**Kick-off memo: 12-string acoustic guitar**

Our dealers want a low-priced 12-string acoustic guitar for players who already own a six-string. It is played on the knee or on a strap, at home and on small stages. We plan 6,000 a year at a factory cost of no more than EUR 140.

**What it must take and fit**
- Our bought string set: twelve strings in six pairs, 0.2 to 1.2 mm thick, for a speaking length of 635 mm. Each has a ball end 4 mm across and 3 mm long. At pitch they pull 1,100 N together, and the tightest pulls 125 N.
- Our present carrying case, 1,110 x 430 x 130 mm inside.

**Targets**
- Mass: 2.75 kg at most.
- It stays strung at pitch for ten years, in rooms that fall to 30% humidity in winter.
- The player reaches a full octave on every string clear of the body, and at least 15 semitones in all.
- At the nut, neighbouring pairs are at least 7.5 mm apart, centre to centre, and the neck is no wider than 58 mm.
- From the first fret to the seventh, the neck is no more than 32 mm deep, frets included.
- Strung, the strings stand 1.5 to 2.5 mm above the twelfth fret.
- The owner can correct neck bow, string height and octave tuning with household tools and no glue.
- Each string is tuned with finger and thumb and holds its pitch when let go. One turn of a key takes up no more than 2 mm of string.

**The shop**
We are a wooden-instrument factory with a small metal shop. We have no band saw. Skilled bench hands are few, so allow half an hour of hand fitting and set-up per guitar.

## Design

**1. What 1,100 N does to a wooden box**

The pull never stops, so creep matters as much as strength. There are three load cases:
- The strings run about 8 mm above the neck's face, and the centroid of neck and fingerboard lies about 6 mm below it. The neck is bowed by 1,100 N x 14 mm = 15 Nm.
- At the body's edge the strings are 8.6 mm above the top, so 1,100 x 8.6 = 9.5 Nm tries to lift the heel.
- Something at the tail must hold the full 1,100 N.

**2. Keep the pull off the top**

A glued bridge would put 1,100 N x 17 mm = 19 Nm of twist into the top, and would fix the octave tuning for good. I anchor the strings at the tail and let the bridge stand loose. The strings bend 7.1° over the saddle, so the bridge presses on the top with only 1,100 x (sin 5.6° + sin 1.5°) = 136 N, straight down.

The tailpiece has three pieces:
- A 2 mm S355 bracket hooks round the body's edge onto the end block.
- A 4 mm spring-steel wire frame swings in its knuckle and lines up with the strings.
- A 2 mm S355 string bar is brazed across the frame's legs. Its 2.2 mm holes stop the 4 mm ball ends.

The bridge slides to set the octave. The saddle is a push fit, so it lifts out to be sanded or shimmed.

**3. A box that fits the case**

The body is 480 long, 384 wide and 96 deep. With the saddle it stands 114 mm high. A 110 mm body would leave about 2 mm under the case lid.

Top and back are 3 mm solid maple. At 4 mm the two would add about 200 g and use up most of the mass margin. A spruce top would be about 110 g lighter and livelier, but cost decides: one timber serves top, back, sides, blocks, neck, fingerboard and bridge. The edges are painted, with no inlaid binding.

Five spruce braces cross the top. The two beside the bridge are 24 mm high and 45 mm apart, with a spruce patch between them. Each carries 68 N. Stress is highest near the thinned ends: 34 N x 15.5 mm over a 10 x 5.2 mm section gives about 12 MPa.

The linings must follow the waist. A solid 6 mm strip would strain 3/55.5 = 5.4%. Four 1.5 mm mahogany veneers, glued up on a form, strain 0.75/53.25 = 1.4% at most.

**4. A neck the hand can close round**

Fret 12 lies on the body's edge, which gives the octave clear of the body. Putting fret 14 there would lengthen the free neck from 317 to 352 mm and raise its bow by 23%, since bow grows with length squared.

The nut is 52 mm wide and the strings spread over 46 mm, so pairs are 8.7 mm apart. Neck, board and fret are 29 mm deep at the seventh fret.

Without help the nut end comes forward by ML²/2EI = 15,000 x 317² / (2 x 12,000 x 68,000) = 0.9 mm, and more with creep. Doubling the stiffness in wood takes neck and board from 27 to 34 mm, over the limit before frets are added. So the neck gets an adjustable pair of steel rods: an 8 mm square bar in compression above a 5 mm rod in tension, with axes 6.5 mm apart. To cancel the strings the rod pulls 15,000/6.5 = 2,300 N, or 162 MPa on the M5 thread's 14.2 mm², against a yield of 355 MPa. A 4 mm hex key turns the nut under a small cover on the head.

The neck leans back 1.25°. With no lean, the same saddle would put the strings 5.1 mm above fret 12. With it they stand 1.6 mm, which leaves room for the neck to come forward.

Without a band saw, I rout heel, shaft and head from one maple blank. A stacked heel and spliced head would save timber but add glue joints to fit and clamp.

**5. A heel held against lifting**

The neck joins the body with a glued, tapered dovetail 72 mm deep. The 9.5 Nm becomes about 130 N at its tip. The flanks widen inward at 14°, so the joint holds by shape as well as glue. It is pared by hand until it seats, and most of the bench time goes here.

**6. Twelve keys in 195 mm of head**

On a solid head each string post would be a cantilever. I slot the head instead, so each 6 mm roller has wood on both sides of its string. Six keys share one stamped plate on each edge, at 23 mm pitch. The buttons point backward and end about 91 mm behind the top's plane, so the head adds nothing to the case depth.

A single-start worm drives a 14-tooth brass wheel. One turn takes up π x 7.2/14 = 1.6 mm of the thickest string. The lead angle is atan(0.6/7) = 4.9°, chosen so that the string should not drive the worm back.

**Making, at 6,000 a year**
- Top and back: boards edge-glued, braced while dry, routed 3 mm oversize, trimmed on the closed body.
- Sides: steamed and bent. Blocks, braces and pads: sawn and routed with the grain along them.
- Neck, fingerboard and bridge: routed. Fret slots: cut with a 0.6 mm saw.
- Pickguard, dots, rod cover and heel cap: acetate, cut with steel-rule dies, so no thicker than 2 mm.
- String nut and saddle: moulded melamine. Buttons: moulded ABS. The string nut gets 1° of draft; the button's rounded shape has its own.
- Tuner plates, posts, bar and bracket: press tools. Worms, rollers, wheels and adjusting nut: turned from bar. Frets, truss rods and wire frame: cut from wire or bar; the frame is then bent.
- Bought: strings, screws, end pin.

**Assembly**
1. Glue the sides to both blocks, then add the linings.
2. Brace top and back, glue them on, trim, round the edges and lacquer.
3. Weld the rods and blocks, add the nut, and lay them in the neck on silicone. Glue on the fretted board.
4. Glue the dovetail home. Add heel cap and string nut.
5. Build each tuner strip aside: worms between posts, posts peened, buttons, wheels, rollers and screws, with lithium grease. Screw the strips to the head.
6. Fit the pickguard. Close the bracket round the frame, braze the bar on, plate the tailpiece as one and screw it on. Glue in the end pin.
7. String loosely, slide the bridge in, tune, file the notches, set the rod and fit its cover.

**Check against the brief**
- Case: met, 1,000 x 384 x 114 mm including end pin and saddle.
- Strap: met, from the end pin to a lace round the head; there is no heel button.
- Mass: not shown yet. The nominal is 2.1 kg, but the pieces summed with maple at 700 kg/m³ come to about 2.5 kg, and I judge by that. Strings, lacquer, glue and denser maple must fit in the last 0.25 kg; if a weighed guitar is over, the back must be thinner.
- String set: met, scale 635 mm.
- Octave clear of the body: met. Range: met, 18 frets.
- Pair spacing and nut width: met, 8.7 and 52 mm.
- Neck depth: met, 29 mm at its deepest between frets 1 and 7.
- String height: to be tested. It is 1.6 mm as drawn; I estimate 2.0 to 2.1 mm strung and settled.
- Owner's adjustments: met, with a hex key, a screwdriver and abrasive paper.
- Take-up per turn: met, 1.6 mm. Finger effort and holding pitch: to be tested. The keys need their grease, yet grease narrows the self-locking margin: friction must stay above 0.6/7 x cos 20° = 0.08. If a key slips, the worm needs a smaller lead angle.
- Ten years at 1,100 N: to be tested. The wire frame is the most stressed tailpiece part, at an estimated 320 MPa. Creep in neck, braces and heel joint has still to be worked out.
- Dry rooms: to be tested. Braces glued across solid panels resist their shrinkage, so the panels must be braced at about 6% moisture, their balance at 30% humidity.
- Half an hour of hand work: to be tested.
- Cost: not costed. One timber, painted edges, die-cut plastic and shared tuner plates serve it. Parts, waste and labour must be priced against EUR 140 before release.

**Trade-offs I accept**
- The loose bridge moves if all the strings come off at once.
- Sanding the saddle lower reduces the strings' bend over it.
- The rod pocket leaves only about 5 mm of wood under the string nut. This one stays open: work out its strength under the strings and a knock to the head, and thicken the neck there if it falls short.
- The one-piece neck uses less than a fifth of its blank.

design.py (build123d, millimetres) builds the pieces and their assembly, and ends with product, the parts list, where each made piece names the folder of its shop programs. Its other words: bodies: what moves as one, the first standing still; joins: how the copies of a body hold; joints: a tree, each at 0 in the pose drawn; holds_by: the pair that keeps a setting, or hand, or load; lifted: off the floor for this move; stops: copies that meet at the end of a range; couples: gears, screws, belts and cables; cables: drawn only; order: each copy with the way it comes from, and how far; show: about six seconds of the product at work; stands: false if it is held, hung or bolted down; comes_out: pulls right out; carries: the load of its use; yearly: how many are made in a year; spec: the ratings, loads, sizes and flows of such a product. Part 1 of 2:

FILE: design.py
"""Twelve-string guitar with a slotted head, a floating bridge and a trapeze tailpiece.

Body sizes: X across to the treble side, Y from the tail to the head, Z out of the top's face.
"""
from functools import cache
from math import acos, atan2, cos, degrees, hypot, pi, radians, sin, tan

from build123d import *


# Body
BODY_L = 480
DEPTH = 96
RIM = [(65, 0, 250), (195, 36, 120), (190, 183, 195), (113, 317, 50), (141, 374, 95), (160, 460, 68), (63, BODY_L, 260)]  # x, y, radius
PANEL_T, EDGE_R, SIDE_T = 3, 2, 2.5
RIM_H = DEPTH - 2 * PANEL_T
HOLE_D, HOLE_Y = 95, 330
BLOCK_W, NECK_BLOCK_T, END_BLOCK_T, RIB_W = 60, 35, 22, 30  # the sides lie in rebates beside a rib
TRIM = 3  # top and back overhang the sides until the body is closed
VENEER_T, PLIES, LINING_H = 1.5, 4, 14
LINING_T = PLIES * VENEER_T
BRACE_W, BRACE_H, BRACE_BEVEL = 10, 19, 3
BRACE_END_H, SCALLOP_L, LET_IN_PLAY, BRACE_PILOT_L = 4, 36, 0.5, 6
TOP_BRACES, BRIDGE_BRACE_H = (400, 268, 215, 181, 136), 24  # the last two are taller, and carry the bridge between them
BACK_BRACES = (410, 322, 215, 108)
PATCH, PAD, PAD_X = (200, 34, 3), (24, 110, 3), 66
PATCH_Y = (TOP_BRACES[3] + TOP_BRACES[4]) / 2
PAD_Y = (TOP_BRACES[0] + TOP_BRACES[1]) / 2
DOVETAIL_ANGLE, DOVETAIL_L, DOVETAIL_W, DOVETAIL_TIP_R, DOVETAIL_H, DOVETAIL_GAP = 14, 14, 22, 5, 72, 0.5
NOTCH_R = 3  # corners of the top's notch
GUARD_T = 2
GUARD = [(32.5, 376.5, 0), (32.5, 424, 5), (61, 413, 40), (76, 368, 60), (92, 353, 0), (87.5, 313, 65), (136, 234, 50),
         (130, 185.5, 28), (35.5, 189, 5), (34, 284, 0)]  # x, y, radius
GUARD_RING_R = 57
GUARD_SCREWS = [(44, TOP_BRACES[0]), (47, TOP_BRACES[2]), (121, TOP_BRACES[2])]
GUARD_SCREW, COVER_SCREW, PLATE_SCREW, BRACKET_SCREW, WHEEL_SCREW = (2.5, 10), (2, 8), (2.2, 6.5), (2.9, 16), (2.5, 5)  # d, length
PILOT = {2: 1.4, 2.2: 1.6, 2.5: 1.8, 2.9: 2.1}
CLEARANCE = {2: 2.2, 2.2: 2.4, 2.5: 2.7, 2.9: 3.2}
PIN_D, PIN_HOLE, PIN_L, PIN_HEAD_D, PIN_H, PIN_Z = 8, 8.1, 14, 13, 10, -56  # end pin

# Neck: Y from fret 12, Z from the face that takes the fingerboard
SCALE, FRETS = 635, 18
NUT_Y = SCALE / 2
NECK_ANGLE = 1.25  # allows for the neck coming forward under the strings
BOARD_L, NUT_W, BOARD_END_W = 420, 52, 63
BOARD_T, BOARD_BREAK = 6, 0.3  # the frets' bevel runs so far down the board's edge
FRET_W, FRET_H, FRET_BEVEL = 2, 1, 30
TANG_W, TANG_H, FRET_SLOT_W, FRET_SLOT_H = 0.5, 1.5, 0.6, 2  # standard medium fret wire in a 0.023 inch slot
BARB_W, BARB_H = 0.68, 0.6
DOTS, DOT_D, DOT_T, DOT_PLAY = (3, 5, 7, 9, 12, 15), 7.5, 1.5, 0.05
NUT_T = 4.5
NUT_H, NUT_R, NOTCH_H = 8.3, 1.2, 1.1
NECK_L = NUT_Y + NUT_T
HEEL = [(-5, 113), (4, 112), (12, 106), (18, 93), (22, 76), (27, 58), (35, 43), (47, 32), (63, 25.5), (80, 22.7), (100, 22)]  # y, depth
NECK_T = 21
FLARE = [(8, 27, 21.4), (16, 30, 24.5), (24, 35, 32), (34, 44, 46)]  # beyond the nut: y, half width, depth
CAP_T = 1.5
HEAD_L, HEAD_W, HEAD_TAPER, HEAD_R, HEAD_EDGE_R = 195, 71, 2.4, 2, 1
HEAD_T, HEAD_ANGLE = 19, 14
SLOT_W, SLOT_IN, SLOT_FROM, SLOT_TO = 12, 14, -6.5, 122.5  # from the head's edge, and along it from the first roller
RAMP_D, RAMP_ANGLE, RAMP_H, RAMP_TURN = 10, 18, 7, 7  # turned out to clear the outer strings
COVER_L, COVER_W, COVER_T = 50, 25, 1.5
COVER_SCREWS = [(-8.7, 4), (8.7, 4), (0, 43)]
ROD_D, ROD_PITCH, ROD_TAP_DRILL, ROD_FROM, ROD_THREAD_L, ROD_PLAY = 5, 0.8, 4.2, 45, 20, 0.2  # pull rod, thread M5
PUSH_W, PLUG = 8, 2  # square push rod, and depth of the pull rod's plug weld
ROD_BLOCK, THRUST_Y = (PUSH_W, PUSH_W, 15), 298  # one anchors the rods at the heel, one takes the nut's thrust
ROD_NUT_D, ROD_NUT_L, ROD_NUT_GRIP, ROD_NUT_THREAD_L, ROD_NUT_DRILL_L = 8, 19, 8, 11, 13
KEY_AF, KEY_L = 4, 5  # for the short arm of a 4 mm ISO 2936 hex key, which drops into the pocket
POCKET_W, POCKET_TO, POCKET_R, POCKET_H, POCKET_PLAY = 10.5, 358, 3.1, 15.4, 0.5
ANCHOR_Y = ROD_FROM - ROD_BLOCK[1]
PUSH_L = THRUST_Y - ROD_FROM
PULL_L = PUSH_L + 2 * ROD_BLOCK[1] + ROD_NUT_GRIP - PLUG
PUSH_Z = -ROD_PLAY - PUSH_W / 2
PULL_Z = PUSH_Z - (PUSH_W + ROD_D) / 2
GROOVE_W, GROOVE_H = PUSH_W + 2 * ROD_PLAY, PUSH_W + ROD_D + 2 * ROD_PLAY

# Tuner strips: X along the head's edge from the first roller, Z out of that edge
STATIONS, PITCH, FIRST_ROLLER = 6, 23, 47.5
PLATE_W, PLATE_T, PLATE_FROM, PLATE_TO = 17.5, 1.5, -14, 136
PLATE_SCREWS = (-10, 38.5, 84.5, 132)
MODULE, TEETH, SHIFT, PRESSURE, BACKLASH = 0.6, 14, 0.3, 20, 0.06
WORM_PD, WORM_L, WORM_ROOT_W, COLLAR_D, COLLAR_L = 7, 7, 0.5, 5.2, 0.6
SHAFT_D, SHAFT_FROM, SHAFT_TO, RUN_PLAY = 3.5, -6.8, 24, 0.2
KNURL_D, KNURL_FROM = 3.2, 15.5  # the button's seat: knurled, it still passes through a post
LEAD = pi * MODULE
LEAD_ANGLE = degrees(atan2(MODULE, WORM_PD))
CENTRES = MODULE * (TEETH / 2 + SHIFT) + WORM_PD / 2
WHEEL_D = MODULE * (TEETH + 2 + 2 * SHIFT)
POST_T, POST_R, POST_FOOT, POST_Y, AXIS_H = 2, 4.2, 10, 5.25, 4.6
TAB_W, TAB_PLAY, PEEN = 7, 0.2, (8, 0.4, 3)
RELIEF_W, RELIEF_H, RELIEF_R = 3.6, 1, 12.5  # room in the wood for the peened tabs
RELIEF_FROM, RELIEF_TO = CENTRES - TAB_W / 2, CENTRES + (STATIONS - 1) * PITCH + TAB_W / 2
FACE_W, HUB_D, HUB_H, END_PLAY = 3.4, 6.8, 2.7, 0.2
ROLLER_D, ROLLER_L, ROLLER_HOLE, ROLLER_HOLE_L, STRING_HOLE, PLATE_PILOT_L = 6, 24, 6.3, 25, 1.8, 6
SPIGOT_D, SPIGOT_AF, SPIGOT_L, SPIGOT_PLAY = 4.5, 3.7, HUB_H + FACE_W, 0.05  # flush with the wheel, so that the screw's head seats on it
WHEEL_THREAD_L, WHEEL_TAP_DRILL, WHEEL_DRILL_L = 6, 2.05, 7.5
BREAK = 0.3  # chamfer on turned ends
BUTTON, BUTTON_AT, BUTTON_HUB_D, BUTTON_HUB_L, BUTTON_GRIP = (19, 6.5, 13), 16, 6, 2, 0.04
BUTTON_TURNS = (60, 55, 45, 5, 50, 0, 25, 30, -40, -40, 35, 15)

# Bridge and tailpiece
BRIDGE_L, BRIDGE_W, BRIDGE_Y, COVE_X, COVE_R = 152, 26, 153, 38, 10
BRIDGE_H, SADDLE_TOP, SADDLE_SUNK, SADDLE_GRIP = 14, 17.6, 4, 0.05
SADDLE_L, SADDLE_T, SADDLE_BEVEL = 80, 2.5, 30
SADDLE_R, CREST_IN, SADDLE_NOTCH, NOTCH_W = 4.5, 0.5, 0.6, 1.4  # round notches in a round crest keep the strings spread and let them slide
SADDLE_H = SADDLE_TOP - BRIDGE_H + SADDLE_SUNK
COMPENSATION = 4
CREST_Y = BODY_L - SCALE / 2 - COMPENSATION  # the strings bear near the saddle's rear face, well inside the bridge's sole
SADDLE_Y = CREST_Y - CREST_IN + SADDLE_T / 2
SHEET_T = 2
BRACKET_W, OVAL_W, OVAL_L, KNUCKLE_W, KNUCKLE_R, CURL, HINGE_Y = 36, 47, 21.5, 32, 2.15, 290, 24.5
BRACKET_LEG, BRACKET_SCREWS = 42, [(-7.5, -15), (7.5, -15), (0, -32)]
HINGE_Z = SHEET_T + KNUCKLE_R
WIRE_D, FRAME_W, FRAME_L, FRAME_ANGLE, FRAME_R = 4, 42, 71, 14, 8
BAR_FROM, BAR_L, BAR_FRONT_W, BAR_REAR_W, BAR_FLANGE_W = 58.5, 17, 83, 80, 64
BAR_H, BAR_R, BAR_HOLE = 8, 1.6, 2.2
BALL_D, BALL_L, BALL_BORE = 4, 3, 2

# Strings, from bass to treble: a light set
GAUGES = (0.69, 1.19, 0.46, 0.99, 0.3, 0.76, 0.2, 0.58, 0.36, 0.36, 0.25, 0.25)
NUT_SPREAD, NUT_PAIR, SADDLE_SPREAD, SADDLE_PAIR, BAR_PITCH = 46, 2.6, 62, 4.2, 5
PULL, MOST_PULL = 1100, 125  # newtons: all strings, and the tightest
FOLD = 181  # without strings the frame swings over from the top until it lies on the bracket
SWING = degrees(atan2(SADDLE_TOP - SADDLE_NOTCH / 2 - HINGE_Z, CREST_Y - HINGE_Y))
FALL = degrees(atan2(SADDLE_TOP - SADDLE_NOTCH - NUT_H + NOTCH_H + NUT_Y * tan(radians(NECK_ANGLE)), SCALE))  # of the strings, from saddle to nut

STAND = Pos(0, 0, PIN_H) * Rot(90, 0, 0)
NECK_SET = Rot(-NECK_ANGLE, 0, 0)
HEAD_SET = Pos(0, NECK_L, 0) * Rot(-HEAD_ANGLE, 0, 0)
SIDES = (-1, 1)
UP = (Align.CENTER, Align.CENTER, Align.MIN)
DOWN = (Align.CENTER, Align.CENTER, Align.MAX)


def slope(angle):
    return tan(radians(angle))


def fret_y(n):
    return SCALE * 2 ** (-n / 12) - NUT_Y


def board_half(y):
    return (NUT_W + (BOARD_END_W - NUT_W) * (NUT_Y - y) / BOARD_L) / 2


def head_half(y):
    return HEAD_W / 2 - (HEAD_L - y) * slope(HEAD_TAPER)


def string_x(k, spread, pair):
    return -spread / 2 + k // 2 * (spread - pair) / 5 + k % 2 * pair


def bar_x(k):
    return (k - (len(GAUGES) - 1) / 2) * BAR_PITCH


def strip_place(side):
    """The face of the head's edge at the first roller, in the head's coordinates."""
    s, c = sin(radians(HEAD_TAPER)), cos(radians(HEAD_TAPER))
    return Plane((side * head_half(FIRST_ROLLER), FIRST_ROLLER, -HEAD_T / 2), x_dir=(side * s, c, 0), z_dir=(side * c, -s, 0)).location


def both_sides(points):
    return [*points, *((-x, y) for x, y in reversed(points))]


@cache
def outline(inset=0):
    """The body's outline, or a line that far inside it."""
    with BuildSketch() as sketch:
        with BuildLine():
            corners = both_sides([c[:2] for c in RIM])
            FilletPolyline(corners, radius=[c[2] for c in RIM + RIM[::-1]], close=True)
        make_face()
        if inset:
            offset(amount=-inset)
    return sketch.sketch.face()


def band(inset, width, start, side=1):
    """A strip along one half of the rim that begins so far from the centre line."""
    with BuildSketch() as sketch:
        add(outline(inset))
        add(outline(inset + width), mode=Mode.SUBTRACT)
        split(bisect_by=Plane((side * start, 0, 0), z_dir=(side, 0, 0)))
    return sketch.sketch


def brace_half(y):
    """How far a brace reaches from the centre line at y."""
    return outline(SIDE_T).intersect(Edge.make_line((0, y), (BODY_L, y))).edge().length - LET_IN_PLAY


def dovetail_section(grow=0):
    """The dovetail's section at the body's edge, or so much wider; it narrows to a round end."""
    low, r = DOVETAIL_TIP_R - DOVETAIL_H, DOVETAIL_TIP_R + grow
    lean = acos(DOVETAIL_TIP_R / hypot(DOVETAIL_W / 2, low)) - atan2(-low, DOVETAIL_W / 2)
    x, z = r * cos(lean), low - r * sin(lean)
    top = x + (DOVETAIL_L - z) * tan(lean)
    with BuildSketch(Plane.XZ) as sketch:
        with BuildLine():
            Polyline((x, z), (top, DOVETAIL_L), (-top, DOVETAIL_L), (-x, z))
            ThreePointArc((-x, z), (0, low - r), (x, z))
        make_face()
    return sketch.sketch.face()


def dovetail(length):
    """The dovetail, from the body's edge at Y = 0 inward."""
    with BuildPart() as part:
        loft([dovetail_section(), Pos(0, -length) * dovetail_section(length * slope(DOVETAIL_ANGLE))], ruled=True)
    return part.part


def make_back():
    with BuildPart() as part:
        extrude(outline(), PANEL_T, dir=(0, 0, -1))
        fillet(part.edges().group_by(Axis.Z)[-1], EDGE_R)
    return part.part


def make_top():
    with BuildPart() as part:
        add(make_back())
        with BuildSketch():
            with Locations((0, HOLE_Y)):
                Circle(HOLE_D / 2)
            with Locations((0, BODY_L)):  # lets the dovetail pass
                RectangleRounded(DOVETAIL_W + 2 * DOVETAIL_L * slope(DOVETAIL_ANGLE) + 1, 2 * (DOVETAIL_L + NOTCH_R), NOTCH_R)
            with Locations(GUARD_SCREWS):
                Circle(PILOT[GUARD_SCREW[0]] / 2)
        extrude(amount=-PANEL_T, mode=Mode.SUBTRACT)
    return part.part


def make_side():
    with BuildPart() as part:
        extrude(band(0, SIDE_T, RIB_W / 2), RIM_H / 2, both=True)
    return part.part


def make_lining(side, braces):
    with BuildPart() as part:
        extrude(band(SIDE_T, LINING_T, BLOCK_W / 2, side), LINING_H, dir=(0, 0, -1))
        with Locations([(0, y) for y in braces]):
            Box(BODY_L, BRACE_W + 2 * LET_IN_PLAY, BRACE_END_H, align=DOWN, mode=Mode.SUBTRACT)
    return part.part


def scallop(y, side, height):
    """The curve that lowers one end of the brace at y, in the XZ plane."""
    flat = side * (brace_half(y) - LINING_T - BRACE_W / 2)
    with BuildLine(Plane.XZ) as line:
        Line((flat + side * 3 * LINING_T, -BRACE_END_H), (flat, -BRACE_END_H))
        TangentArc((flat, -BRACE_END_H), (flat - side * SCALLOP_L, -height - 1), tangent=(-side, 0))
    return line.wire()


def make_brace(y, screws=(), height=BRACE_H):
    """A brace for the station y, hanging from its glued face."""
    with BuildPart() as part:
        with BuildSketch():
            Polygon(both_sides([(brace_half(y + s * BRACE_W / 2), s * BRACE_W / 2) for s in SIDES]), align=None)
        extrude(amount=-height)
        chamfer(part.edges().group_by(Axis.Z)[0].filter_by(Axis.X), BRACE_BEVEL)
        for curve in [scallop(y, side, height) for side in SIDES]:
            ends = [v.center() for v in curve.vertices().sort_by(lambda v: abs(v.X))]
            corner = Wire.make_polygon([ends[0], (ends[-1].X, 0, ends[0].Z), ends[-1]], close=False)
            extrude(Face(Wire([*curve.edges(), *corner.edges()])), BRACE_W, both=True, mode=Mode.SUBTRACT)
        for x in [x for x, at in screws if at == y]:
            with Locations((x, 0)):
                Hole(PILOT[GUARD_SCREW[0]] / 2, BRACE_PILOT_L)
    return part.part


def block(thickness):
    """A block with rebates for both sides; its outer face is at Y = 0."""
    with BuildPart() as part:
        with BuildSketch(Plane.XY.offset(-PANEL_T)):
            Polygon(both_sides([(BLOCK_W / 2, -thickness), (BLOCK_W / 2, -SIDE_T), (RIB_W / 2, -SIDE_T), (RIB_W / 2, 0)]), align=None)
        extrude(amount=-RIM_H)
    return part.part


def make_neck_block():
    with BuildPart() as part:
        add(block(NECK_BLOCK_T))
        add(dovetail(DOVETAIL_L + DOVETAIL_GAP), mode=Mode.SUBTRACT)
    return part.part


def make_end_block():
    with BuildPart() as part:
        add(block(END_BLOCK_T))
        with Locations([Pos(x, 0, z) * Rot(-90, 0, 0) for x, z in BRACKET_SCREWS]):
            Hole(PILOT[BRACKET_SCREW[0]] / 2, BRACKET_SCREW[1])
        with Locations(Pos(0, 0, PIN_Z) * Rot(-90, 0, 0)):
            Hole(PIN_HOLE / 2)
    return part.part


def make_strip(size):
    """The bridge patch, or a soundhole pad."""
    with BuildPart() as part:
        Box(*size, align=DOWN)
    return part.part


def guard_outline():
    with BuildSketch() as sketch:
        with BuildLine():
            FilletPolyline([c[:2] for c in GUARD], radius=[c[2] for c in GUARD], close=True)
        make_face()
        with Locations((0, HOLE_Y)):
            Circle(GUARD_RING_R, mode=Mode.SUBTRACT)
    return sketch.sketch.face()


def make_pickguard():
    with BuildPart() as part:
        extrude(guard_outline(), GUARD_T, dir=(0, 0, 1))
        with Locations([(x, y, GUARD_T) for x, y in GUARD_SCREWS]):
            CounterSinkHole(CLEARANCE[GUARD_SCREW[0]] / 2, GUARD_SCREW[0], counter_sink_angle=90)
    return part.part


def neck_section(y, half, depth):
    with BuildSketch(Plane.XZ.offset(-y)) as sketch:
        with BuildLine():
            Line((-half, 0), (half, 0))
            add(Edge.make_ellipse(half, depth, start_angle=180, end_angle=360))
        make_face()
    return sketch.sketch.face()


def head_outline():
    with BuildSketch() as sketch:
        Polygon(both_sides([(head_half(-HEAD_T), -HEAD_T), (HEAD_W / 2, HEAD_L)]), align=None)
        fillet(sketch.vertices().group_by(Axis.Y)[-1], HEAD_R)
    return sketch.sketch.face()


def slot_place(side):
    """The head's face at the middle of a slot, level with the first roller, with X along the slot."""
    return strip_place(side) * Pos(0, side * HEAD_T / 2, -SLOT_IN) * Rot(-90 * side, 0, 0)


@cache
def neck_blank():
    """The carved shape of heel, shaft and head."""
    heel = [neck_section(y, board_half(y), depth) for y, depth in HEEL]
    flare = [neck_section(NECK_L + y, half, depth) for y, half, depth in [(0, board_half(NECK_L), NECK_T), *FLARE]]
    with BuildPart() as head:
        extrude(head_outline(), HEAD_T, dir=(0, 0, -1))
        fillet(head.edges().group_by(Axis.Z)[-1], HEAD_EDGE_R)
    with BuildPart() as bounds:
        Box(2 * HEAD_W, 2 * NECK_L, 3 * DEPTH)
        with Locations((0, NECK_L, -HEAD_T / 2)):
            Box(2 * HEAD_W, 2 * FLARE[0][0], DEPTH, align=DOWN)
        add(HEAD_SET * head.part)
    with BuildPart() as part:
        loft(heel)
        loft([heel[-1], flare[0]])
        loft(flare)
        with Locations((0, NECK_L + FLARE[-1][0])):
            Box(2 * HEAD_W, HEAD_L, DEPTH, align=(Align.CENTER, Align.MIN, Align.MAX))
        add(bounds.part, mode=Mode.INTERSECT)
        split(bisect_by=Plane(NECK_SET.inverse() * Rot(-90, 0, 0)))
        split(bisect_by=Plane(NECK_SET.inverse() * Pos(0, 0, CAP_T - DEPTH)))
    return part.part


def neck_tenon():
    with BuildPart() as part:
        add(dovetail(DOVETAIL_L))
        split(bisect_by=Plane.XY, keep=Keep.BOTTOM)
    return NECK_SET.inverse() * part.part


def slot_between(a, b, width):
    with BuildSketch() as sketch:
        SlotCenterPoint((Vector(a) + Vector(b)) / 2, b, width)
    return sketch.sketch.face()


def rod_groove():
    return slot_between((0, ROD_FROM), (0, THRUST_Y), GROOVE_W)


def rod_pockets():
    """One holds the anchor block endwise; the other takes thrust block, nut and key."""
    with BuildSketch() as sketch:
        with Locations((0, (ANCHOR_Y + ROD_FROM) / 2)):
            RectangleRounded(ROD_BLOCK[0] + 2 * POCKET_R, ROD_BLOCK[1] + 2 * POCKET_PLAY, POCKET_R)
        add(slot_between((0, THRUST_Y), (0, POCKET_TO - POCKET_W / 2), POCKET_W))
    return sketch.sketch.faces()


def slot_outline():
    return slot_between((SLOT_FROM + SLOT_W / 2, 0), (SLOT_TO - SLOT_W / 2, 0), SLOT_W)


def ramp_place(side):
    """The lower end of the ramp on which the strings enter a slot, with Z up the ramp."""
    return slot_place(side) * Pos(SLOT_FROM + SLOT_W / 2, 0, -RAMP_H) * Rot(0, 0, side * RAMP_TURN) * Rot(0, RAMP_ANGLE - 90, 0)


def make_neck():
    with BuildPart() as part:
        add([neck_blank(), neck_tenon()])
        extrude(rod_groove(), GROOVE_H, dir=(0, 0, -1), mode=Mode.SUBTRACT)
        extrude(rod_pockets(), POCKET_H, dir=(0, 0, -1), mode=Mode.SUBTRACT)
        with Locations([HEAD_SET * Pos(x, y) for x, y in COVER_SCREWS]):
            Hole(PILOT[COVER_SCREW[0]] / 2, COVER_SCREW[1])
        for side in SIDES:
            edge = HEAD_SET * strip_place(side)
            extrude(HEAD_SET * slot_place(side) * slot_outline(), HEAD_T, both=True, mode=Mode.SUBTRACT)
            ramp = Plane(HEAD_SET * ramp_place(side))
            extrude(ramp * slot_between((0, 0), (RAMP_H + 1, 0), RAMP_D), FIRST_ROLLER, dir=ramp.z_dir, mode=Mode.SUBTRACT)
            with Locations([edge * Pos(n * PITCH, 0) for n in range(STATIONS)]):
                Hole(ROLLER_HOLE / 2, ROLLER_HOLE_L)
            with Locations([edge * Pos(x, 0) for x in PLATE_SCREWS]):
                Hole(PILOT[PLATE_SCREW[0]] / 2, PLATE_PILOT_L)
            for y in (-POST_Y, POST_Y):
                relief = slot_between((RELIEF_FROM, 0), (RELIEF_TO, 0), 2 * RELIEF_R)
                extrude(edge * Pos(0, y, RELIEF_R - RELIEF_H) * Rot(90, 0, 0) * relief, RELIEF_W / 2, both=True, mode=Mode.SUBTRACT)
    return part.part

def make_heel_cap():
    seat = (NECK_SET * neck_blank()).faces().filter_by(Plane.XY).sort_by(Axis.Z)[0]
    with BuildPart() as part:
        extrude(Pos(0, 0, DEPTH) * seat, CAP_T, dir=(0, 0, -1))
    return part.part


def board_outline():
    with BuildSketch() as sketch:
        Polygon(both_sides([(BOARD_END_W / 2, NUT_Y - BOARD_L), (NUT_W / 2, NUT_Y)]), align=None)
    return sketch.sketch.face()


def dot_y(n):
    return (fret_y(n - 1) + fret_y(n)) / 2


def edge_bevel(side, y, face):
    """The plane in which the frets' ends and the board's edge are bevelled, for a piece with its origin at y and so far under the face."""
    edge = Vector(side * (NUT_W - BOARD_END_W) / 2, BOARD_L)
    return Plane((side * board_half(y), 0, face - BOARD_BREAK), z_dir=edge.cross(Vector(-slope(FRET_BEVEL), 0, side)))


def make_fingerboard():
    end = NUT_Y - BOARD_L
    with BuildPart() as part:
        with BuildSketch(Plane.YZ):  # thicker over the body, to lie on the top
            Polygon((end, end * slope(NECK_ANGLE)), (0, 0), (NUT_Y, 0), (NUT_Y, BOARD_T), (end, BOARD_T), align=None)
        extrude(amount=BOARD_END_W, both=True)
        extrude(board_outline(), BOARD_T, both=True, mode=Mode.INTERSECT)
        for side in SIDES:
            split(bisect_by=edge_bevel(side, 0, BOARD_T), keep=Keep.BOTTOM)
        with Locations([(0, fret_y(n + 1), BOARD_T) for n in range(FRETS)]):
            Box(BOARD_END_W, FRET_SLOT_W, FRET_SLOT_H, align=DOWN, mode=Mode.SUBTRACT)
        with Locations([(0, dot_y(n), BOARD_T) for n in DOTS]):
            Hole(DOT_D / 2 + DOT_PLAY, DOT_T)
    return part.part


def fret_section():
    tang, barb = TANG_W / 2, BARB_H - TANG_H
    with BuildSketch() as sketch:
        with BuildLine():
            Polyline(both_sides([(FRET_W / 2, 0), (tang, 0), (tang, barb), (BARB_W / 2, barb), (tang, -TANG_H)]))
            ThreePointArc((FRET_W / 2, 0), (0, FRET_H), (-FRET_W / 2, 0))
        make_face()
    return sketch.sketch.face()


def make_fret(n):
    with BuildPart() as part:
        extrude(Plane.YZ * fret_section(), board_half(fret_y(n)), both=True)
        for side in SIDES:
            split(bisect_by=edge_bevel(side, fret_y(n), 0), keep=Keep.BOTTOM)
    return part.part


def make_dot():
    with BuildPart() as part:
        Cylinder(DOT_D / 2, DOT_T, align=UP)
    return part.part


def nut_top():
    """The nut's top, which falls toward the head from its front edge."""
    return Pos(0, -NUT_T / 2, NUT_H) * Rot(-HEAD_ANGLE, 0, 0)


def make_nut():
    with BuildPart() as part:
        with BuildSketch():
            Rectangle(NUT_W, NUT_T)
        extrude(amount=NUT_H, taper=1)
        split(bisect_by=Plane(nut_top()), keep=Keep.BOTTOM)
        fillet(part.faces().sort_by(Axis.Z)[-1].edges().sort_by(Axis.Y)[-1], NUT_R)
        with BuildSketch(Plane(nut_top() * Rot(90, 0, 0))):
            with Locations([(string_x(k, NUT_SPREAD, NUT_PAIR), 0) for k in range(len(GAUGES))]):
                RegularPolygon(NOTCH_H, 4)
        extrude(amount=2 * NUT_T, both=True, mode=Mode.SUBTRACT)
    return part.part


def make_pull_rod():
    """The lower rod: the nut draws it tight, and the pair bows the neck back against the strings."""
    with BuildPart() as part:
        Cylinder(ROD_D / 2, PULL_L, align=UP)
    return part.part


def make_push_rod():
    with BuildPart() as part:
        Box(PUSH_W, PUSH_W, PUSH_L, align=UP)
    return part.part


def make_rod_block():
    with BuildPart() as part:
        Box(*ROD_BLOCK, align=(Align.CENTER, Align.MIN, Align.MAX))
        with Locations(Pos(0, 0, PULL_Z + ROD_PLAY) * Rot(90, 0, 0)):
            Hole((ROD_D + ROD_PLAY) / 2)
    return part.part


def make_rod_nut():
    with BuildPart() as part:
        Cylinder(ROD_NUT_D / 2, ROD_NUT_L, align=UP)
        chamfer(part.edges().filter_by(GeomType.CIRCLE), BREAK)
        Hole(KEY_AF / 2)
        Cylinder(ROD_TAP_DRILL / 2, ROD_NUT_DRILL_L, align=UP, mode=Mode.SUBTRACT)
        Cylinder(ROD_D / 2, ROD_NUT_THREAD_L, align=UP, mode=Mode.SUBTRACT)
        with BuildSketch(Plane.XY.offset(ROD_NUT_L)):
            RegularPolygon(KEY_AF / 2, 6, major_radius=False)
        extrude(amount=-KEY_L, mode=Mode.SUBTRACT)
    return part.part


def cover_outline():
    with BuildSketch() as sketch:
        with BuildLine():
            Line((0, 0), (COVER_W / 2, 0))
            Line((COVER_W / 2, 0), (COVER_W / 2, COVER_L / 5))
            TangentArc((COVER_W / 2, COVER_L / 5), (0, COVER_L + 1), tangent=(0, 1))
            mirror(about=Plane.YZ)
        make_face()
        fillet(sketch.vertices().sort_by(Axis.Y)[-1], 1.2)
    return sketch.sketch.face()


def make_rod_cover():
    with BuildPart() as part:
        extrude(cover_outline(), COVER_T, dir=(0, 0, 1))
        with Locations([(x, y, COVER_T) for x, y in COVER_SCREWS]):
            CounterSinkHole(CLEARANCE[COVER_SCREW[0]] / 2, COVER_SCREW[0], counter_sink_angle=90)
    return part.part


def make_tuner_plate():
    with BuildPart() as part:
        with BuildSketch():
            with Locations(((PLATE_FROM + PLATE_TO) / 2, 0)):
                SlotOverall(PLATE_TO - PLATE_FROM, PLATE_W)
            with Locations([(n * PITCH, 0) for n in range(STATIONS)]):
                Circle((SPIGOT_D + RUN_PLAY) / 2, mode=Mode.SUBTRACT)
                with Locations((CENTRES, -POST_Y), (CENTRES, POST_Y)):
                    Rectangle(TAB_W + TAB_PLAY, POST_T + TAB_PLAY, mode=Mode.SUBTRACT)
            with Locations([(x, 0) for x in PLATE_SCREWS]):
                Circle(CLEARANCE[PLATE_SCREW[0]] / 2, mode=Mode.SUBTRACT)
        extrude(amount=PLATE_T)
    return part.part


def post_outline(tab):
    with BuildSketch() as sketch:
        with BuildLine():
            Polyline((0, -tab), (TAB_W / 2, -tab), (TAB_W / 2, 0), (POST_FOOT / 2, 0), (POST_FOOT / 2, POST_T))
            TangentArc((POST_R, AXIS_H), (POST_FOOT / 2, POST_T), tangent=(0, -1))
            CenterArc((0, AXIS_H), POST_R, 0, 90)
            mirror(about=Plane.YZ)
        make_face()
        with Locations((0, AXIS_H)):
            Circle((SHAFT_D + RUN_PLAY) / 2, mode=Mode.SUBTRACT)
    return sketch.sketch.face()


def make_post():
    with BuildPart() as part:
        extrude(post_outline(PLATE_T), POST_T / 2, both=True)
        with Locations((0, -PLATE_T - PEEN[1] / 2)):
            Box(*PEEN)
    return part.part


def make_worm():
    root, tip = WORM_PD / 2 - 1.25 * MODULE, WORM_PD / 2 + MODULE
    mouth = WORM_ROOT_W / 2 + (tip + 0.1 - root) * slope(PRESSURE)
    with BuildPart() as groove:
        with BuildSketch(Plane.XZ):
            Polygon((root, -WORM_ROOT_W / 2), (tip + 0.1, -mouth), (tip + 0.1, mouth), (root, WORM_ROOT_W / 2), align=None)
        sweep(path=Edge.make_helix(LEAD, LEAD, root), is_frenet=True)
    with BuildPart() as part:
        Cylinder(tip, WORM_L, rotation=(0, 0, 90))
        for n in range(-2, 3):
            with Locations((0, 0, (n - 0.5) * LEAD)):
                add(groove.part, mode=Mode.SUBTRACT)
        Cylinder(COLLAR_D / 2, WORM_L + 2 * COLLAR_L)
        with Locations((0, 0, SHAFT_FROM)):
            Cylinder(SHAFT_D / 2, KNURL_FROM - BREAK - SHAFT_FROM, align=UP)
        with Locations((0, 0, KNURL_FROM)):
            Cone(SHAFT_D / 2, KNURL_D / 2, BREAK, align=DOWN)
            Cylinder(KNURL_D / 2, SHAFT_TO - KNURL_FROM, align=UP)
        chamfer([part.edges().sort_by(Axis.Z)[k] for k in (0, -1)], BREAK)
    return part.part


def spigot_section(play=0):
    with BuildSketch() as sketch:
        Circle((SPIGOT_D + play) / 2)
        Rectangle(2 * SPIGOT_D, SPIGOT_AF + play, mode=Mode.INTERSECT)
    return sketch.sketch.face()


def wheel_section():
    pitch, angle = MODULE * TEETH / 2, radians(PRESSURE)
    base, root = pitch * cos(angle), WHEEL_D / 2 - 2.25 * MODULE
    half = (MODULE * (pi / 2 + 2 * SHIFT * tan(angle)) - BACKLASH) / (2 * pitch) + tan(angle) - angle

    def flank(r, tooth, way):
        roll = acos(min(base / r, 1))
        return Vector(r, 0).rotate(Axis.Z, 360 * tooth / TEETH + way * degrees(half - tan(roll) + roll))

    radii = (root, pitch, WHEEL_D / 2)
    with BuildSketch() as sketch:
        with BuildLine():
            for n in range(TEETH):
                for way in SIDES:
                    ThreePointArc([flank(r, n, way) for r in radii])
                Line(flank(radii[2], n, -1), flank(radii[2], n, 1))
                Line(flank(root, n, 1), flank(root, n + 1, -1))
        make_face()
    return sketch.sketch.face()


def make_wheel():
    twist = degrees(FACE_W * slope(LEAD_ANGLE) / (MODULE * TEETH / 2))
    with BuildPart() as part:
        Cylinder(HUB_D / 2, HUB_H, align=UP)
        loft([Pos(0, 0, HUB_H + k * FACE_W) * Rot(0, 0, (k - 0.5) * twist) * wheel_section() for k in (0, 1)])
        extrude(spigot_section(SPIGOT_PLAY), HUB_H + FACE_W, dir=(0, 0, 1), mode=Mode.SUBTRACT)
    return part.part


def make_roller():
    seat = PLATE_T + END_PLAY
    with BuildPart() as part:
        Cylinder(ROLLER_D / 2, ROLLER_L, align=DOWN)
        chamfer(part.edges().sort_by(Axis.Z)[0], BREAK)
        Cylinder(SPIGOT_D / 2, seat, align=UP)
        extrude(spigot_section(), seat + SPIGOT_L, dir=(0, 0, 1))
        with Locations((0, 0, seat + SPIGOT_L)):
            Hole(WHEEL_SCREW[0] / 2, WHEEL_THREAD_L)
            Hole(WHEEL_TAP_DRILL / 2, WHEEL_DRILL_L)
        with Locations(Pos(0, 0, -SLOT_IN) * Rot(90, 0, 0)):
            Hole(STRING_HOLE / 2)
    return part.part


def make_button():
    with BuildPart() as part:
        Sphere(1)
        scale(by=tuple(size / 2 for size in BUTTON))
        with Locations((0, 0, -BUTTON[2] / 2 - BUTTON_HUB_L)):
            Cone(BUTTON_HUB_D / 2 - 0.15, BUTTON_HUB_D / 2, BUTTON[2] / 2 + BUTTON_HUB_L, align=UP)
            Cylinder((KNURL_D - BUTTON_GRIP) / 2, SHAFT_TO - BUTTON_AT, align=UP, mode=Mode.SUBTRACT)
    return part.part


def bridge_profile():
    with BuildSketch() as sketch:
        Rectangle(BRIDGE_L, BRIDGE_H, align=(Align.CENTER, Align.MIN))
        with Locations([(side * (COVE_X + BRIDGE_L / 2), BRIDGE_H) for side in SIDES]):
            SlotOverall(BRIDGE_L, 2 * COVE_R, mode=Mode.SUBTRACT)
    return sketch.sketch.face()


def make_bridge():
    with BuildPart() as part:
        extrude(Plane.XZ * bridge_profile(), BRIDGE_W / 2, both=True)
        with Locations((0, SADDLE_Y - BRIDGE_Y, BRIDGE_H)):
            Box(BRIDGE_L, SADDLE_T - SADDLE_GRIP, SADDLE_SUNK, align=DOWN, mode=Mode.SUBTRACT)
    return part.part


def make_saddle():
    """Its crest lies at Z = 0, with Z toward the neck."""
    with BuildPart() as part:
        with BuildSketch(Plane.XY.offset(-CREST_IN)):
            Trapezoid(SADDLE_L, SADDLE_H, 90 - SADDLE_BEVEL, align=(Align.CENTER, Align.MIN))
        extrude(amount=SADDLE_T)
        with Locations(Pos(0, SADDLE_H - SADDLE_R) * Rot(0, 90, 0)):
            Cylinder(SADDLE_R, SADDLE_L, rotation=(0, 0, -90), mode=Mode.INTERSECT)
            with Locations([(0, 0, string_x(k, SADDLE_SPREAD, SADDLE_PAIR)) for k in range(len(GAUGES))]):
                Torus(SADDLE_R - SADDLE_NOTCH + NOTCH_W / 2, NOTCH_W / 2, mode=Mode.SUBTRACT)
    return part.part


def bracket_plate():
    """The oval that lies on the top, from the bend to the knuckle."""
    with BuildSketch() as sketch:
        with BuildLine():
            Line((0, EDGE_R), (BRACKET_W / 2, EDGE_R))
            ThreePointArc((BRACKET_W / 2, EDGE_R), (OVAL_W / 2, OVAL_L / 2), (KNUCKLE_W / 2, OVAL_L))
            Polyline((KNUCKLE_W / 2, OVAL_L), (KNUCKLE_W / 2, HINGE_Y), (0, HINGE_Y))
            mirror(about=Plane.YZ)
        make_face()
    return sketch.sketch.face()


def bracket_leg():
    """The leg that lies on the tail, from the bend down."""
    with BuildSketch() as sketch:
        with Locations((0, -EDGE_R)):
            Rectangle(BRACKET_W, BRACKET_LEG - EDGE_R, align=(Align.CENTER, Align.MAX))
        fillet(sketch.vertices().group_by(Axis.Y)[0], BRACKET_W / 2 - 1)
        with Locations(BRACKET_SCREWS):
            Circle(CLEARANCE[BRACKET_SCREW[0]] / 2, mode=Mode.SUBTRACT)
    return sketch.sketch.face()


def make_bracket(curl=CURL):
    """With less curl: the open hook, before it is closed round the frame."""
    with BuildPart() as part:
        extrude(bracket_plate(), SHEET_T, dir=(0, 0, 1))
        extrude(Plane.XZ * bracket_leg(), SHEET_T, dir=(0, -1, 0))
        revolve(part.faces().filter_by(Plane.XZ).filter_by(lambda f: abs(f.center().Y - EDGE_R) < 0.01), Axis((0, EDGE_R, -EDGE_R), (1, 0, 0)), 90)
        revolve(part.faces().sort_by(Axis.Y)[-1], Axis((0, HINGE_Y, HINGE_Z), (1, 0, 0)), curl)
    return part.part


def frame_path():
    tip = (FRAME_W / 2 + FRAME_L * slope(FRAME_ANGLE), FRAME_L)
    with BuildLine() as line:
        FilletPolyline(both_sides([tip, (FRAME_W / 2, 0)]), radius=FRAME_R)
    return line.wire()


def make_frame():
    path = frame_path()
    with BuildPart() as part:
        with BuildSketch(Plane(path @ 0, z_dir=path % 0)):
            Circle(WIRE_D / 2)
        sweep(path=path)
    return part.part


def bar_plan():
    bend = BAR_R + SHEET_T
    return [(BAR_FLANGE_W / 2, 0), (BAR_FLANGE_W / 2, bend), (BAR_REAR_W / 2, bend), (BAR_FRONT_W / 2, BAR_L - bend), (BAR_FRONT_W / 2, BAR_L)]


def make_string_bar():
    top = WIRE_D / 2 + SHEET_T
    with BuildPart() as part:
        with BuildSketch(Plane.YZ), Locations((BAR_L / 2, top - BAR_H)):
            RectangleRounded(BAR_L, 2 * BAR_H, BAR_R + SHEET_T)
            RectangleRounded(BAR_L - 2 * SHEET_T, 2 * (BAR_H - SHEET_T), BAR_R, mode=Mode.SUBTRACT)
        extrude(amount=BAR_FRONT_W, both=True)
        with BuildSketch(Plane.XY.offset(top)):
            Polygon(both_sides(bar_plan()), align=None)
        extrude(amount=-BAR_H, mode=Mode.INTERSECT)
        with Locations([Pos(bar_x(k), 0) * Rot(90, 0, 0) for k in range(len(GAUGES))]):
            Hole(BAR_HOLE / 2)
    return part.part


def make_ball_end():
    with BuildPart() as part:
        Cylinder(BALL_D / 2, BALL_L)
        Hole(BALL_BORE / 2)
        Torus(BALL_D / 2, BALL_L / 6, mode=Mode.SUBTRACT)
    return part.part


def make_end_pin():
    with BuildPart() as part:
        with BuildSketch(Plane.XZ):
            with BuildLine():
                r, waist = PIN_HEAD_D / 2, PIN_D / 2
                FilletPolyline((0, -PIN_L), (waist, -PIN_L), (waist, 0), (r - 1, 0), (waist, PIN_H / 2), (r, PIN_H - 3), (r, PIN_H), (0, PIN_H),
                               radius=[0, 0.5, 0, 0, 1.5, 0.5, 2, 0], close=True)
            make_face()
        revolve()
    return part.part


def make_screw(size, head_d=0, head_h=0, point=0):
    """A pan-head screw, or a countersunk one if no head is given; with a cross recess."""
    d, length = size
    with BuildPart() as part:
        Cylinder(d / 2, length - point, align=DOWN)
        if point:
            with Locations((0, 0, -length)):
                Cone(d / 10, d / 2, point, align=UP)
        if head_h:
            Cylinder(head_d / 2, head_h, align=UP)
            fillet(part.edges().sort_by(Axis.Z)[-1], head_h / 2)
        else:
            Cone(d / 2, d, d / 2, align=DOWN)
        with BuildSketch(Plane.XY.offset(head_h)):
            Rectangle(d, d / 5)
            Rectangle(d / 5, d)
        extrude(amount=-d / 3, mode=Mode.SUBTRACT)
    return part.part


# Places
NECK = STAND * Pos(0, BODY_L) * NECK_SET
HEAD = NECK * HEAD_SET
UNDER_TOP = STAND * Pos(0, 0, -PANEL_T)
ON_BACK = STAND * Pos(0, 0, PANEL_T - DEPTH) * Rot(0, 180, 0)
SADDLE = STAND * Pos(0, CREST_Y, BRIDGE_H - SADDLE_SUNK) * Rot(90, 180, 0)
TAILPIECE = STAND * Pos(0, HINGE_Y, HINGE_Z) * Rot(SWING, 0, 0)
STRIPS = [HEAD * strip_place(side) for side in SIDES]
ROLLERS = [strip * Pos(n * PITCH, 0) for strip in STRIPS for n in range(STATIONS)]
WORMS = [at * Pos(CENTRES, 0, PLATE_T + AXIS_H) * Rot(90 * SIDES[k // STATIONS], 0, 0) for k, at in enumerate(ROLLERS)]
WHEELS = [at * Pos(0, 0, PLATE_T + END_PLAY) for at in ROLLERS]
ROD_NUT = NECK * Pos(0, THRUST_Y + ROD_BLOCK[1], PULL_Z) * Rot(-90, 0, 0)
BALLS = [TAILPIECE * Pos(bar_x(k), BAR_FROM - BALL_D / 2) for k in range(len(GAUGES))]

if __name__ == "__main__":
    side, pad, dot, plate, post = make_side(), make_strip(PAD), make_dot(), make_tuner_plate(), make_post()
    worm, wheel, roller, button, ball = make_worm(), make_wheel(), make_roller(), make_button(), make_ball_end()
    guard_screw, cover_screw = make_screw(GUARD_SCREW, point=3), make_screw(COVER_SCREW, point=2.4)
    plate_screw, bracket_screw = make_screw(PLATE_SCREW, 4.2, 1.8, 1.8), make_screw(BRACKET_SCREW, 5.5, 2.4, 2.3)
    wheel_screw = make_screw(WHEEL_SCREW, 5, 2.1)
    assembly = Compound(children=[
        STAND * make_top(),  # Top-1
        STAND * Pos(0, 0, -DEPTH) * Rot(0, 180, 0) * make_back(),  # Back-1
        *[STAND * Pos(0, 0, -DEPTH / 2) * Rot(0, turn, 0) * side for turn in (0, 180)],  # Side
        STAND * Pos(0, BODY_L) * make_neck_block(),  # Neck block-1
        STAND * Rot(0, 0, 180) * make_end_block(),  # End block-1
        UNDER_TOP * make_lining(-1, TOP_BRACES),  # Top lining bass-1
        UNDER_TOP * make_lining(1, TOP_BRACES),  # Top lining treble-1
        ON_BACK * make_lining(1, BACK_BRACES),  # Back lining bass-1
        ON_BACK * make_lining(-1, BACK_BRACES),  # Back lining treble-1
        UNDER_TOP * Pos(0, TOP_BRACES[0]) * make_brace(TOP_BRACES[0], GUARD_SCREWS),  # Top brace 1-1
        UNDER_TOP * Pos(0, TOP_BRACES[1]) * make_brace(TOP_BRACES[1]),  # Top brace 2-1
        UNDER_TOP * Pos(0, TOP_BRACES[2]) * make_brace(TOP_BRACES[2], GUARD_SCREWS),  # Top brace 3-1
        UNDER_TOP * Pos(0, TOP_BRACES[3]) * make_brace(TOP_BRACES[3], height=BRIDGE_BRACE_H),  # Top brace 4-1
        UNDER_TOP * Pos(0, TOP_BRACES[4]) * make_brace(TOP_BRACES[4], height=BRIDGE_BRACE_H),  # Top brace 5-1
        ON_BACK * Pos(0, BACK_BRACES[0]) * make_brace(BACK_BRACES[0]),  # Back brace 1-1
        ON_BACK * Pos(0, BACK_BRACES[1]) * make_brace(BACK_BRACES[1]),  # Back brace 2-1
        ON_BACK * Pos(0, BACK_BRACES[2]) * make_brace(BACK_BRACES[2]),  # Back brace 3-1

        ON_BACK * Pos(0, BACK_BRACES[3]) * make_brace(BACK_BRACES[3]),  # Back brace 4-1
        UNDER_TOP * Pos(0, PATCH_Y) * make_strip(PATCH),  # Bridge patch-1
        *[UNDER_TOP * Pos(s * PAD_X, PAD_Y) * pad for s in SIDES],  # Soundhole pad
        STAND * make_pickguard(),  # Pickguard-1
        *[STAND * Pos(x, y, GUARD_T) * guard_screw for x, y in GUARD_SCREWS],  # Pickguard screw
        NECK * make_neck(),  # Neck-1
        STAND * Pos(0, BODY_L, -DEPTH) * make_heel_cap(),  # Heel cap-1
        NECK * Pos(0, ROD_FROM, PUSH_Z) * Rot(-90, 0, 0) * make_push_rod(),  # Push rod-1
        NECK * Pos(0, ANCHOR_Y + PLUG, PULL_Z) * Rot(-90, 0, 0) * make_pull_rod(),  # Pull rod-1
        *[NECK * Pos(0, y, -ROD_PLAY) * make_rod_block() for y in (ANCHOR_Y, THRUST_Y)],  # Rod block
        ROD_NUT * make_rod_nut(),  # Adjusting nut-1
        NECK * make_fingerboard(),  # Fingerboard-1
        NECK * Pos(0, fret_y(1), BOARD_T) * make_fret(1),  # Fret 1-1
        NECK * Pos(0, fret_y(2), BOARD_T) * make_fret(2),  # Fret 2-1
        NECK * Pos(0, fret_y(3), BOARD_T) * make_fret(3),  # Fret 3-1
        NECK * Pos(0, fret_y(4), BOARD_T) * make_fret(4),  # Fret 4-1
        NECK * Pos(0, fret_y(5), BOARD_T) * make_fret(5),  # Fret 5-1
        NECK * Pos(0, fret_y(6), BOARD_T) * make_fret(6),  # Fret 6-1
        NECK * Pos(0, fret_y(7), BOARD_T) * make_fret(7),  # Fret 7-1
        NECK * Pos(0, fret_y(8), BOARD_T) * make_fret(8),  # Fret 8-1
        NECK * Pos(0, fret_y(9), BOARD_T) * make_fret(9),  # Fret 9-1
        NECK * Pos(0, fret_y(10), BOARD_T) * make_fret(10),  # Fret 10-1
        NECK * Pos(0, fret_y(11), BOARD_T) * make_fret(11),  # Fret 11-1
        NECK * Pos(0, fret_y(12), BOARD_T) * make_fret(12),  # Fret 12-1
        NECK * Pos(0, fret_y(13), BOARD_T) * make_fret(13),  # Fret 13-1
        NECK * Pos(0, fret_y(14), BOARD_T) * make_fret(14),  # Fret 14-1
        NECK * Pos(0, fret_y(15), BOARD_T) * make_fret(15),  # Fret 15-1
        NECK * Pos(0, fret_y(16), BOARD_T) * make_fret(16),  # Fret 16-1
        NECK * Pos(0, fret_y(17), BOARD_T) * make_fret(17),  # Fret 17-1
        NECK * Pos(0, fret_y(18), BOARD_T) * make_fret(18),  # Fret 18-1
        *[NECK * Pos(0, dot_y(n), BOARD_T - DOT_T) * dot for n in DOTS],  # Dot
        NECK * Pos(0, NUT_Y + NUT_T / 2) * make_nut(),  # String nut-1
        HEAD * make_rod_cover(),  # Rod cover-1
        *[HEAD * Pos(x, y, COVER_T) * cover_screw for x, y in COVER_SCREWS],  # Cover screw
        *[at * plate for at in STRIPS],  # Tuner plate
        *[at * Pos(CENTRES, s * POST_Y, PLATE_T) * Rot(90, 0, 0) * post for at in ROLLERS for s in SIDES],  # Worm post
        *[at * worm for at in WORMS],  # Worm
        *[at * Pos(0, 0, BUTTON_AT + BUTTON_HUB_L + BUTTON[2] / 2) * Rot(0, 0, turn) * button for at, turn in zip(WORMS, BUTTON_TURNS)],  # Button
        *[at * roller for at in ROLLERS],  # Roller
        *[at * wheel for at in WHEELS],  # Worm wheel
        *[at * Pos(0, 0, HUB_H + FACE_W) * wheel_screw for at in WHEELS],  # Wheel screw
        *[at * Pos(x, 0, PLATE_T) * plate_screw for at in STRIPS for x in PLATE_SCREWS],  # Plate screw
        STAND * Pos(0, BRIDGE_Y) * make_bridge(),  # Bridge-1
        SADDLE * make_saddle(),  # Saddle-1
        STAND * make_bracket(),  # Tail bracket-1
        *[STAND * Pos(x, -SHEET_T, z) * Rot(90, 0, 0) * bracket_screw for x, z in BRACKET_SCREWS],  # Bracket screw
        TAILPIECE * make_frame(),  # Wire frame-1
        TAILPIECE * Pos(0, BAR_FROM) * make_string_bar(),  # String bar-1
        *[at * ball for at in BALLS],  # Ball end
        STAND * Pos(0, 0, PIN_Z) * Rot(90, 0, 0) * make_end_pin(),  # End pin-1
    ])


def named(piece, first, last=None):
    """The copies of a piece: the first so many, or from first to last."""
    return [f"{piece}-{n}" for n in (range(first, last + 1) if last else range(1, first + 1))]


def made(material, finish, *names, **more):
    return {name: {"folder": name.lower().replace(" ", "_"), "material": material, "finish": finish, **more} for name in names}


def point(place, *xyz):
    return list((place * Pos(*xyz or (0, 0, 0))).position)


def way(place, *xyz):
    return list((Rot(*place.orientation) * Pos(*xyz)).position)


def string(k):
    """String k: from its ball end through the bar, over saddle and nut, twice round its roller and into the cross hole."""
    d, n = GAUGES[k], k if k < STATIONS else 3 * STATIONS - 1 - k
    side, wrap = SIDES[k // STATIONS], (ROLLER_D + d) / 2
    notch = NECK * Pos(string_x(k, NUT_SPREAD, NUT_PAIR), NUT_Y + NUT_T / 2) * nut_top() * Pos(0, 0, 0.75 * d - NOTCH_H)
    corners = [("tailpiece", BALLS[k] * Pos(0, -BALL_D / 2)),
               ("tailpiece", TAILPIECE * Pos(bar_x(k), BAR_FROM + BAR_L)),
               ("guitar", SADDLE * Pos(-string_x(k, SADDLE_SPREAD, SADDLE_PAIR), SADDLE_H - SADDLE_NOTCH + d / 2)),
               ("guitar", notch),
               ("guitar", notch * Pos(0, NUT_T + 0.5)),
               ("guitar", ROLLERS[n] * Pos(0, side * wrap, 2 * d - SLOT_IN))]
    through = []
    for (body, a), (next_body, b) in zip(corners, corners[1:]):
        along = (b.position - a.position).normalized()
        through += [[body, list(a.position + along / 2), list(along)], [next_body, list(b.position - along / 2), list(along)]]
    for quarter in range(1, 9):
        at = ROLLERS[n] * Rot(0, 0, -90 * side * quarter)
        through.append([f"roller {n + 1}", point(at, 0, side * wrap, (2 - quarter / 4) * d - SLOT_IN), way(at, 1, 0, 0)])
    through.append([f"roller {n + 1}", point(at, 0, -side * wrap, -SLOT_IN), way(at, 0, -side, 0)])
    return {"d": d, "finish": "bronze" if d > 0.5 else "steel", "through": through}


FRONT, BEHIND, TO_HEAD, TO_TAIL = [0, -1, 0], [0, 1, 0], [0, 0, 1], [0, 0, -1]
TUNERS = range(1, 2 * STATIONS + 1)
LININGS = {panel: [f"{panel} lining {side}" for side in ("bass", "treble")] for panel in ("Top", "Back")}
BRACES = {panel: [f"{panel} brace {n}" for n in range(1, len(at) + 1)] for panel, at in (("Top", TOP_BRACES), ("Back", BACK_BRACES))}
FRET_NAMES = [f"Fret {n + 1}" for n in range(FRETS)]
BLOCKS = ["Neck block-1", "End block-1"]
DARK, CREAM = "#351b12 paint", "#f0dcb8 plastic"


def once(names):
    return [f"{name}-1" for name in names]


def put(copies, come_from, travel):
    return {"put": [copies] if isinstance(copies, str) else copies, "from": come_from, "travel": travel}


def strip_steps(n):
    """One tuner strip is built aside and screwed to the head; mesh, collars, post bores and wheel hubs get lithium grease."""
    first, last, out, steps = n * STATIONS + 1, (n + 1) * STATIONS, way(STRIPS[n], 0, 0, 1), []
    for k in range(first, last + 1):
        steps += [{"group": f"worm {k}", "steps": [{"put": [f"Worm-{k}"]}, put(f"Worm post-{2 * k - 1}", way(STRIPS[n], 0, -1, 0), 25),
                                                   put(f"Worm post-{2 * k}", way(STRIPS[n], 0, 1, 0), 25)]}, put(f"@worm {k}", out, 10)]
    return [{"group": f"strip {n + 1}", "steps": [
        {"put": [f"Tuner plate-{n + 1}"]}, *steps,
        put(named("Button", first, last), way(HEAD, 0, 0, -1), 15),
        {"put": named("Worm wheel", first, last), "path": [way(STRIPS[n], -2, 0, 0), way(STRIPS[n], 0, 0, 12)]},
        put(named("Roller", first, last), way(STRIPS[n], 0, 0, -1), 12),
        put(named("Wheel screw", first, last), out, 10)]},
        put(f"@strip {n + 1}", out, 35), put(named("Plate screw", 4 * n + 1, 4 * n + 4), out, 15)]


product = {
    "name": "Twelve-string guitar",
    "yearly": 6000,
    "stands": False,
    "pieces": {
        **made("maple", "#b8640f paint", "Top"),  # top and back: two solid boards each, joined down the middle and braced while dry
        **made("maple", "#8a5220 paint", "Back"),
        **made("maple", DARK, "Side", "Neck"),
        **made("maple", "maple", "Neck block"),
        **made("maple", DARK, "End block"),
        **made("mahogany", "mahogany", *LININGS["Top"], *LININGS["Back"]),
        **made("spruce", "spruce", *BRACES["Top"], *BRACES["Back"], "Bridge patch", "Soundhole pad"),
        **made("maple", "#4d3630 paint", "Fingerboard"),  # stained
        **made("maple", "#1f1a1c paint", "Bridge"),
        **made("nickel silver", "nickel", *FRET_NAMES),
        **made("acetate", "white plastic", "Pickguard", "Dot"),
        **made("acetate", CREAM, "Rod cover", "Heel cap"),
        **made("melamine", CREAM, "String nut", "Saddle"),  # their notches are filed to each string at set-up
        **made("ABS", CREAM, "Button"),
        **made("structural steel S355", "steel", "Push rod", "Rod block"),
        **made("structural steel S355", "steel", "Pull rod", threads=[{"male": True, "d": ROD_D, "pitch": ROD_PITCH, "from": [0, 0, PULL_L - ROD_THREAD_L], "to": [0, 0, PULL_L]}]),
        **made("free-cutting steel 11SMnPb30", "blackened steel", "Adjusting nut", threads=[{"male": False, "d": ROD_D, "pitch": ROD_PITCH, "from": [0, 0, 0], "to": [0, 0, ROD_NUT_THREAD_L]}]),
        **made("brass C360", "brass", "Worm wheel"),
        **made("steel DC01", "blackened steel", "Tuner plate"),
        **made("mild steel S235", "blackened steel", "Worm post", set=True),
        **made("free-cutting steel 11SMnPb30", "blackened steel", "Worm", "Roller"),
        **made("structural steel S355", "nickel", "String bar"),
        **made("spring steel", "nickel", "Wire frame"),
        **made("structural steel S355", "nickel", "Tail bracket", set=True),
        "Pickguard screw": {"bought": "WOOD 2.5x10"},
        "Cover screw": {"bought": "WOOD 2x8"},
        "Plate screw": {"bought": "TAPPING 2.2x6.5", "finish": "blackened steel"},
        "Bracket screw": {"bought": "TAPPING 2.9x16"},
        "Wheel screw": {"bought": "ISO7045 M2.5x5", "finish": "blackened steel"},  # with a locking patch on its thread
        "Ball end": {"bought": "ball end 4 x 3 of a guitar string", "material": "brass", "finish": "brass", "grams": 0.2},  # comes twisted into the string's end and is held by it
        "End pin": {"bought": "guitar end pin 8 mm", "material": "ABS", "finish": CREAM, "grams": 1.7},
    },
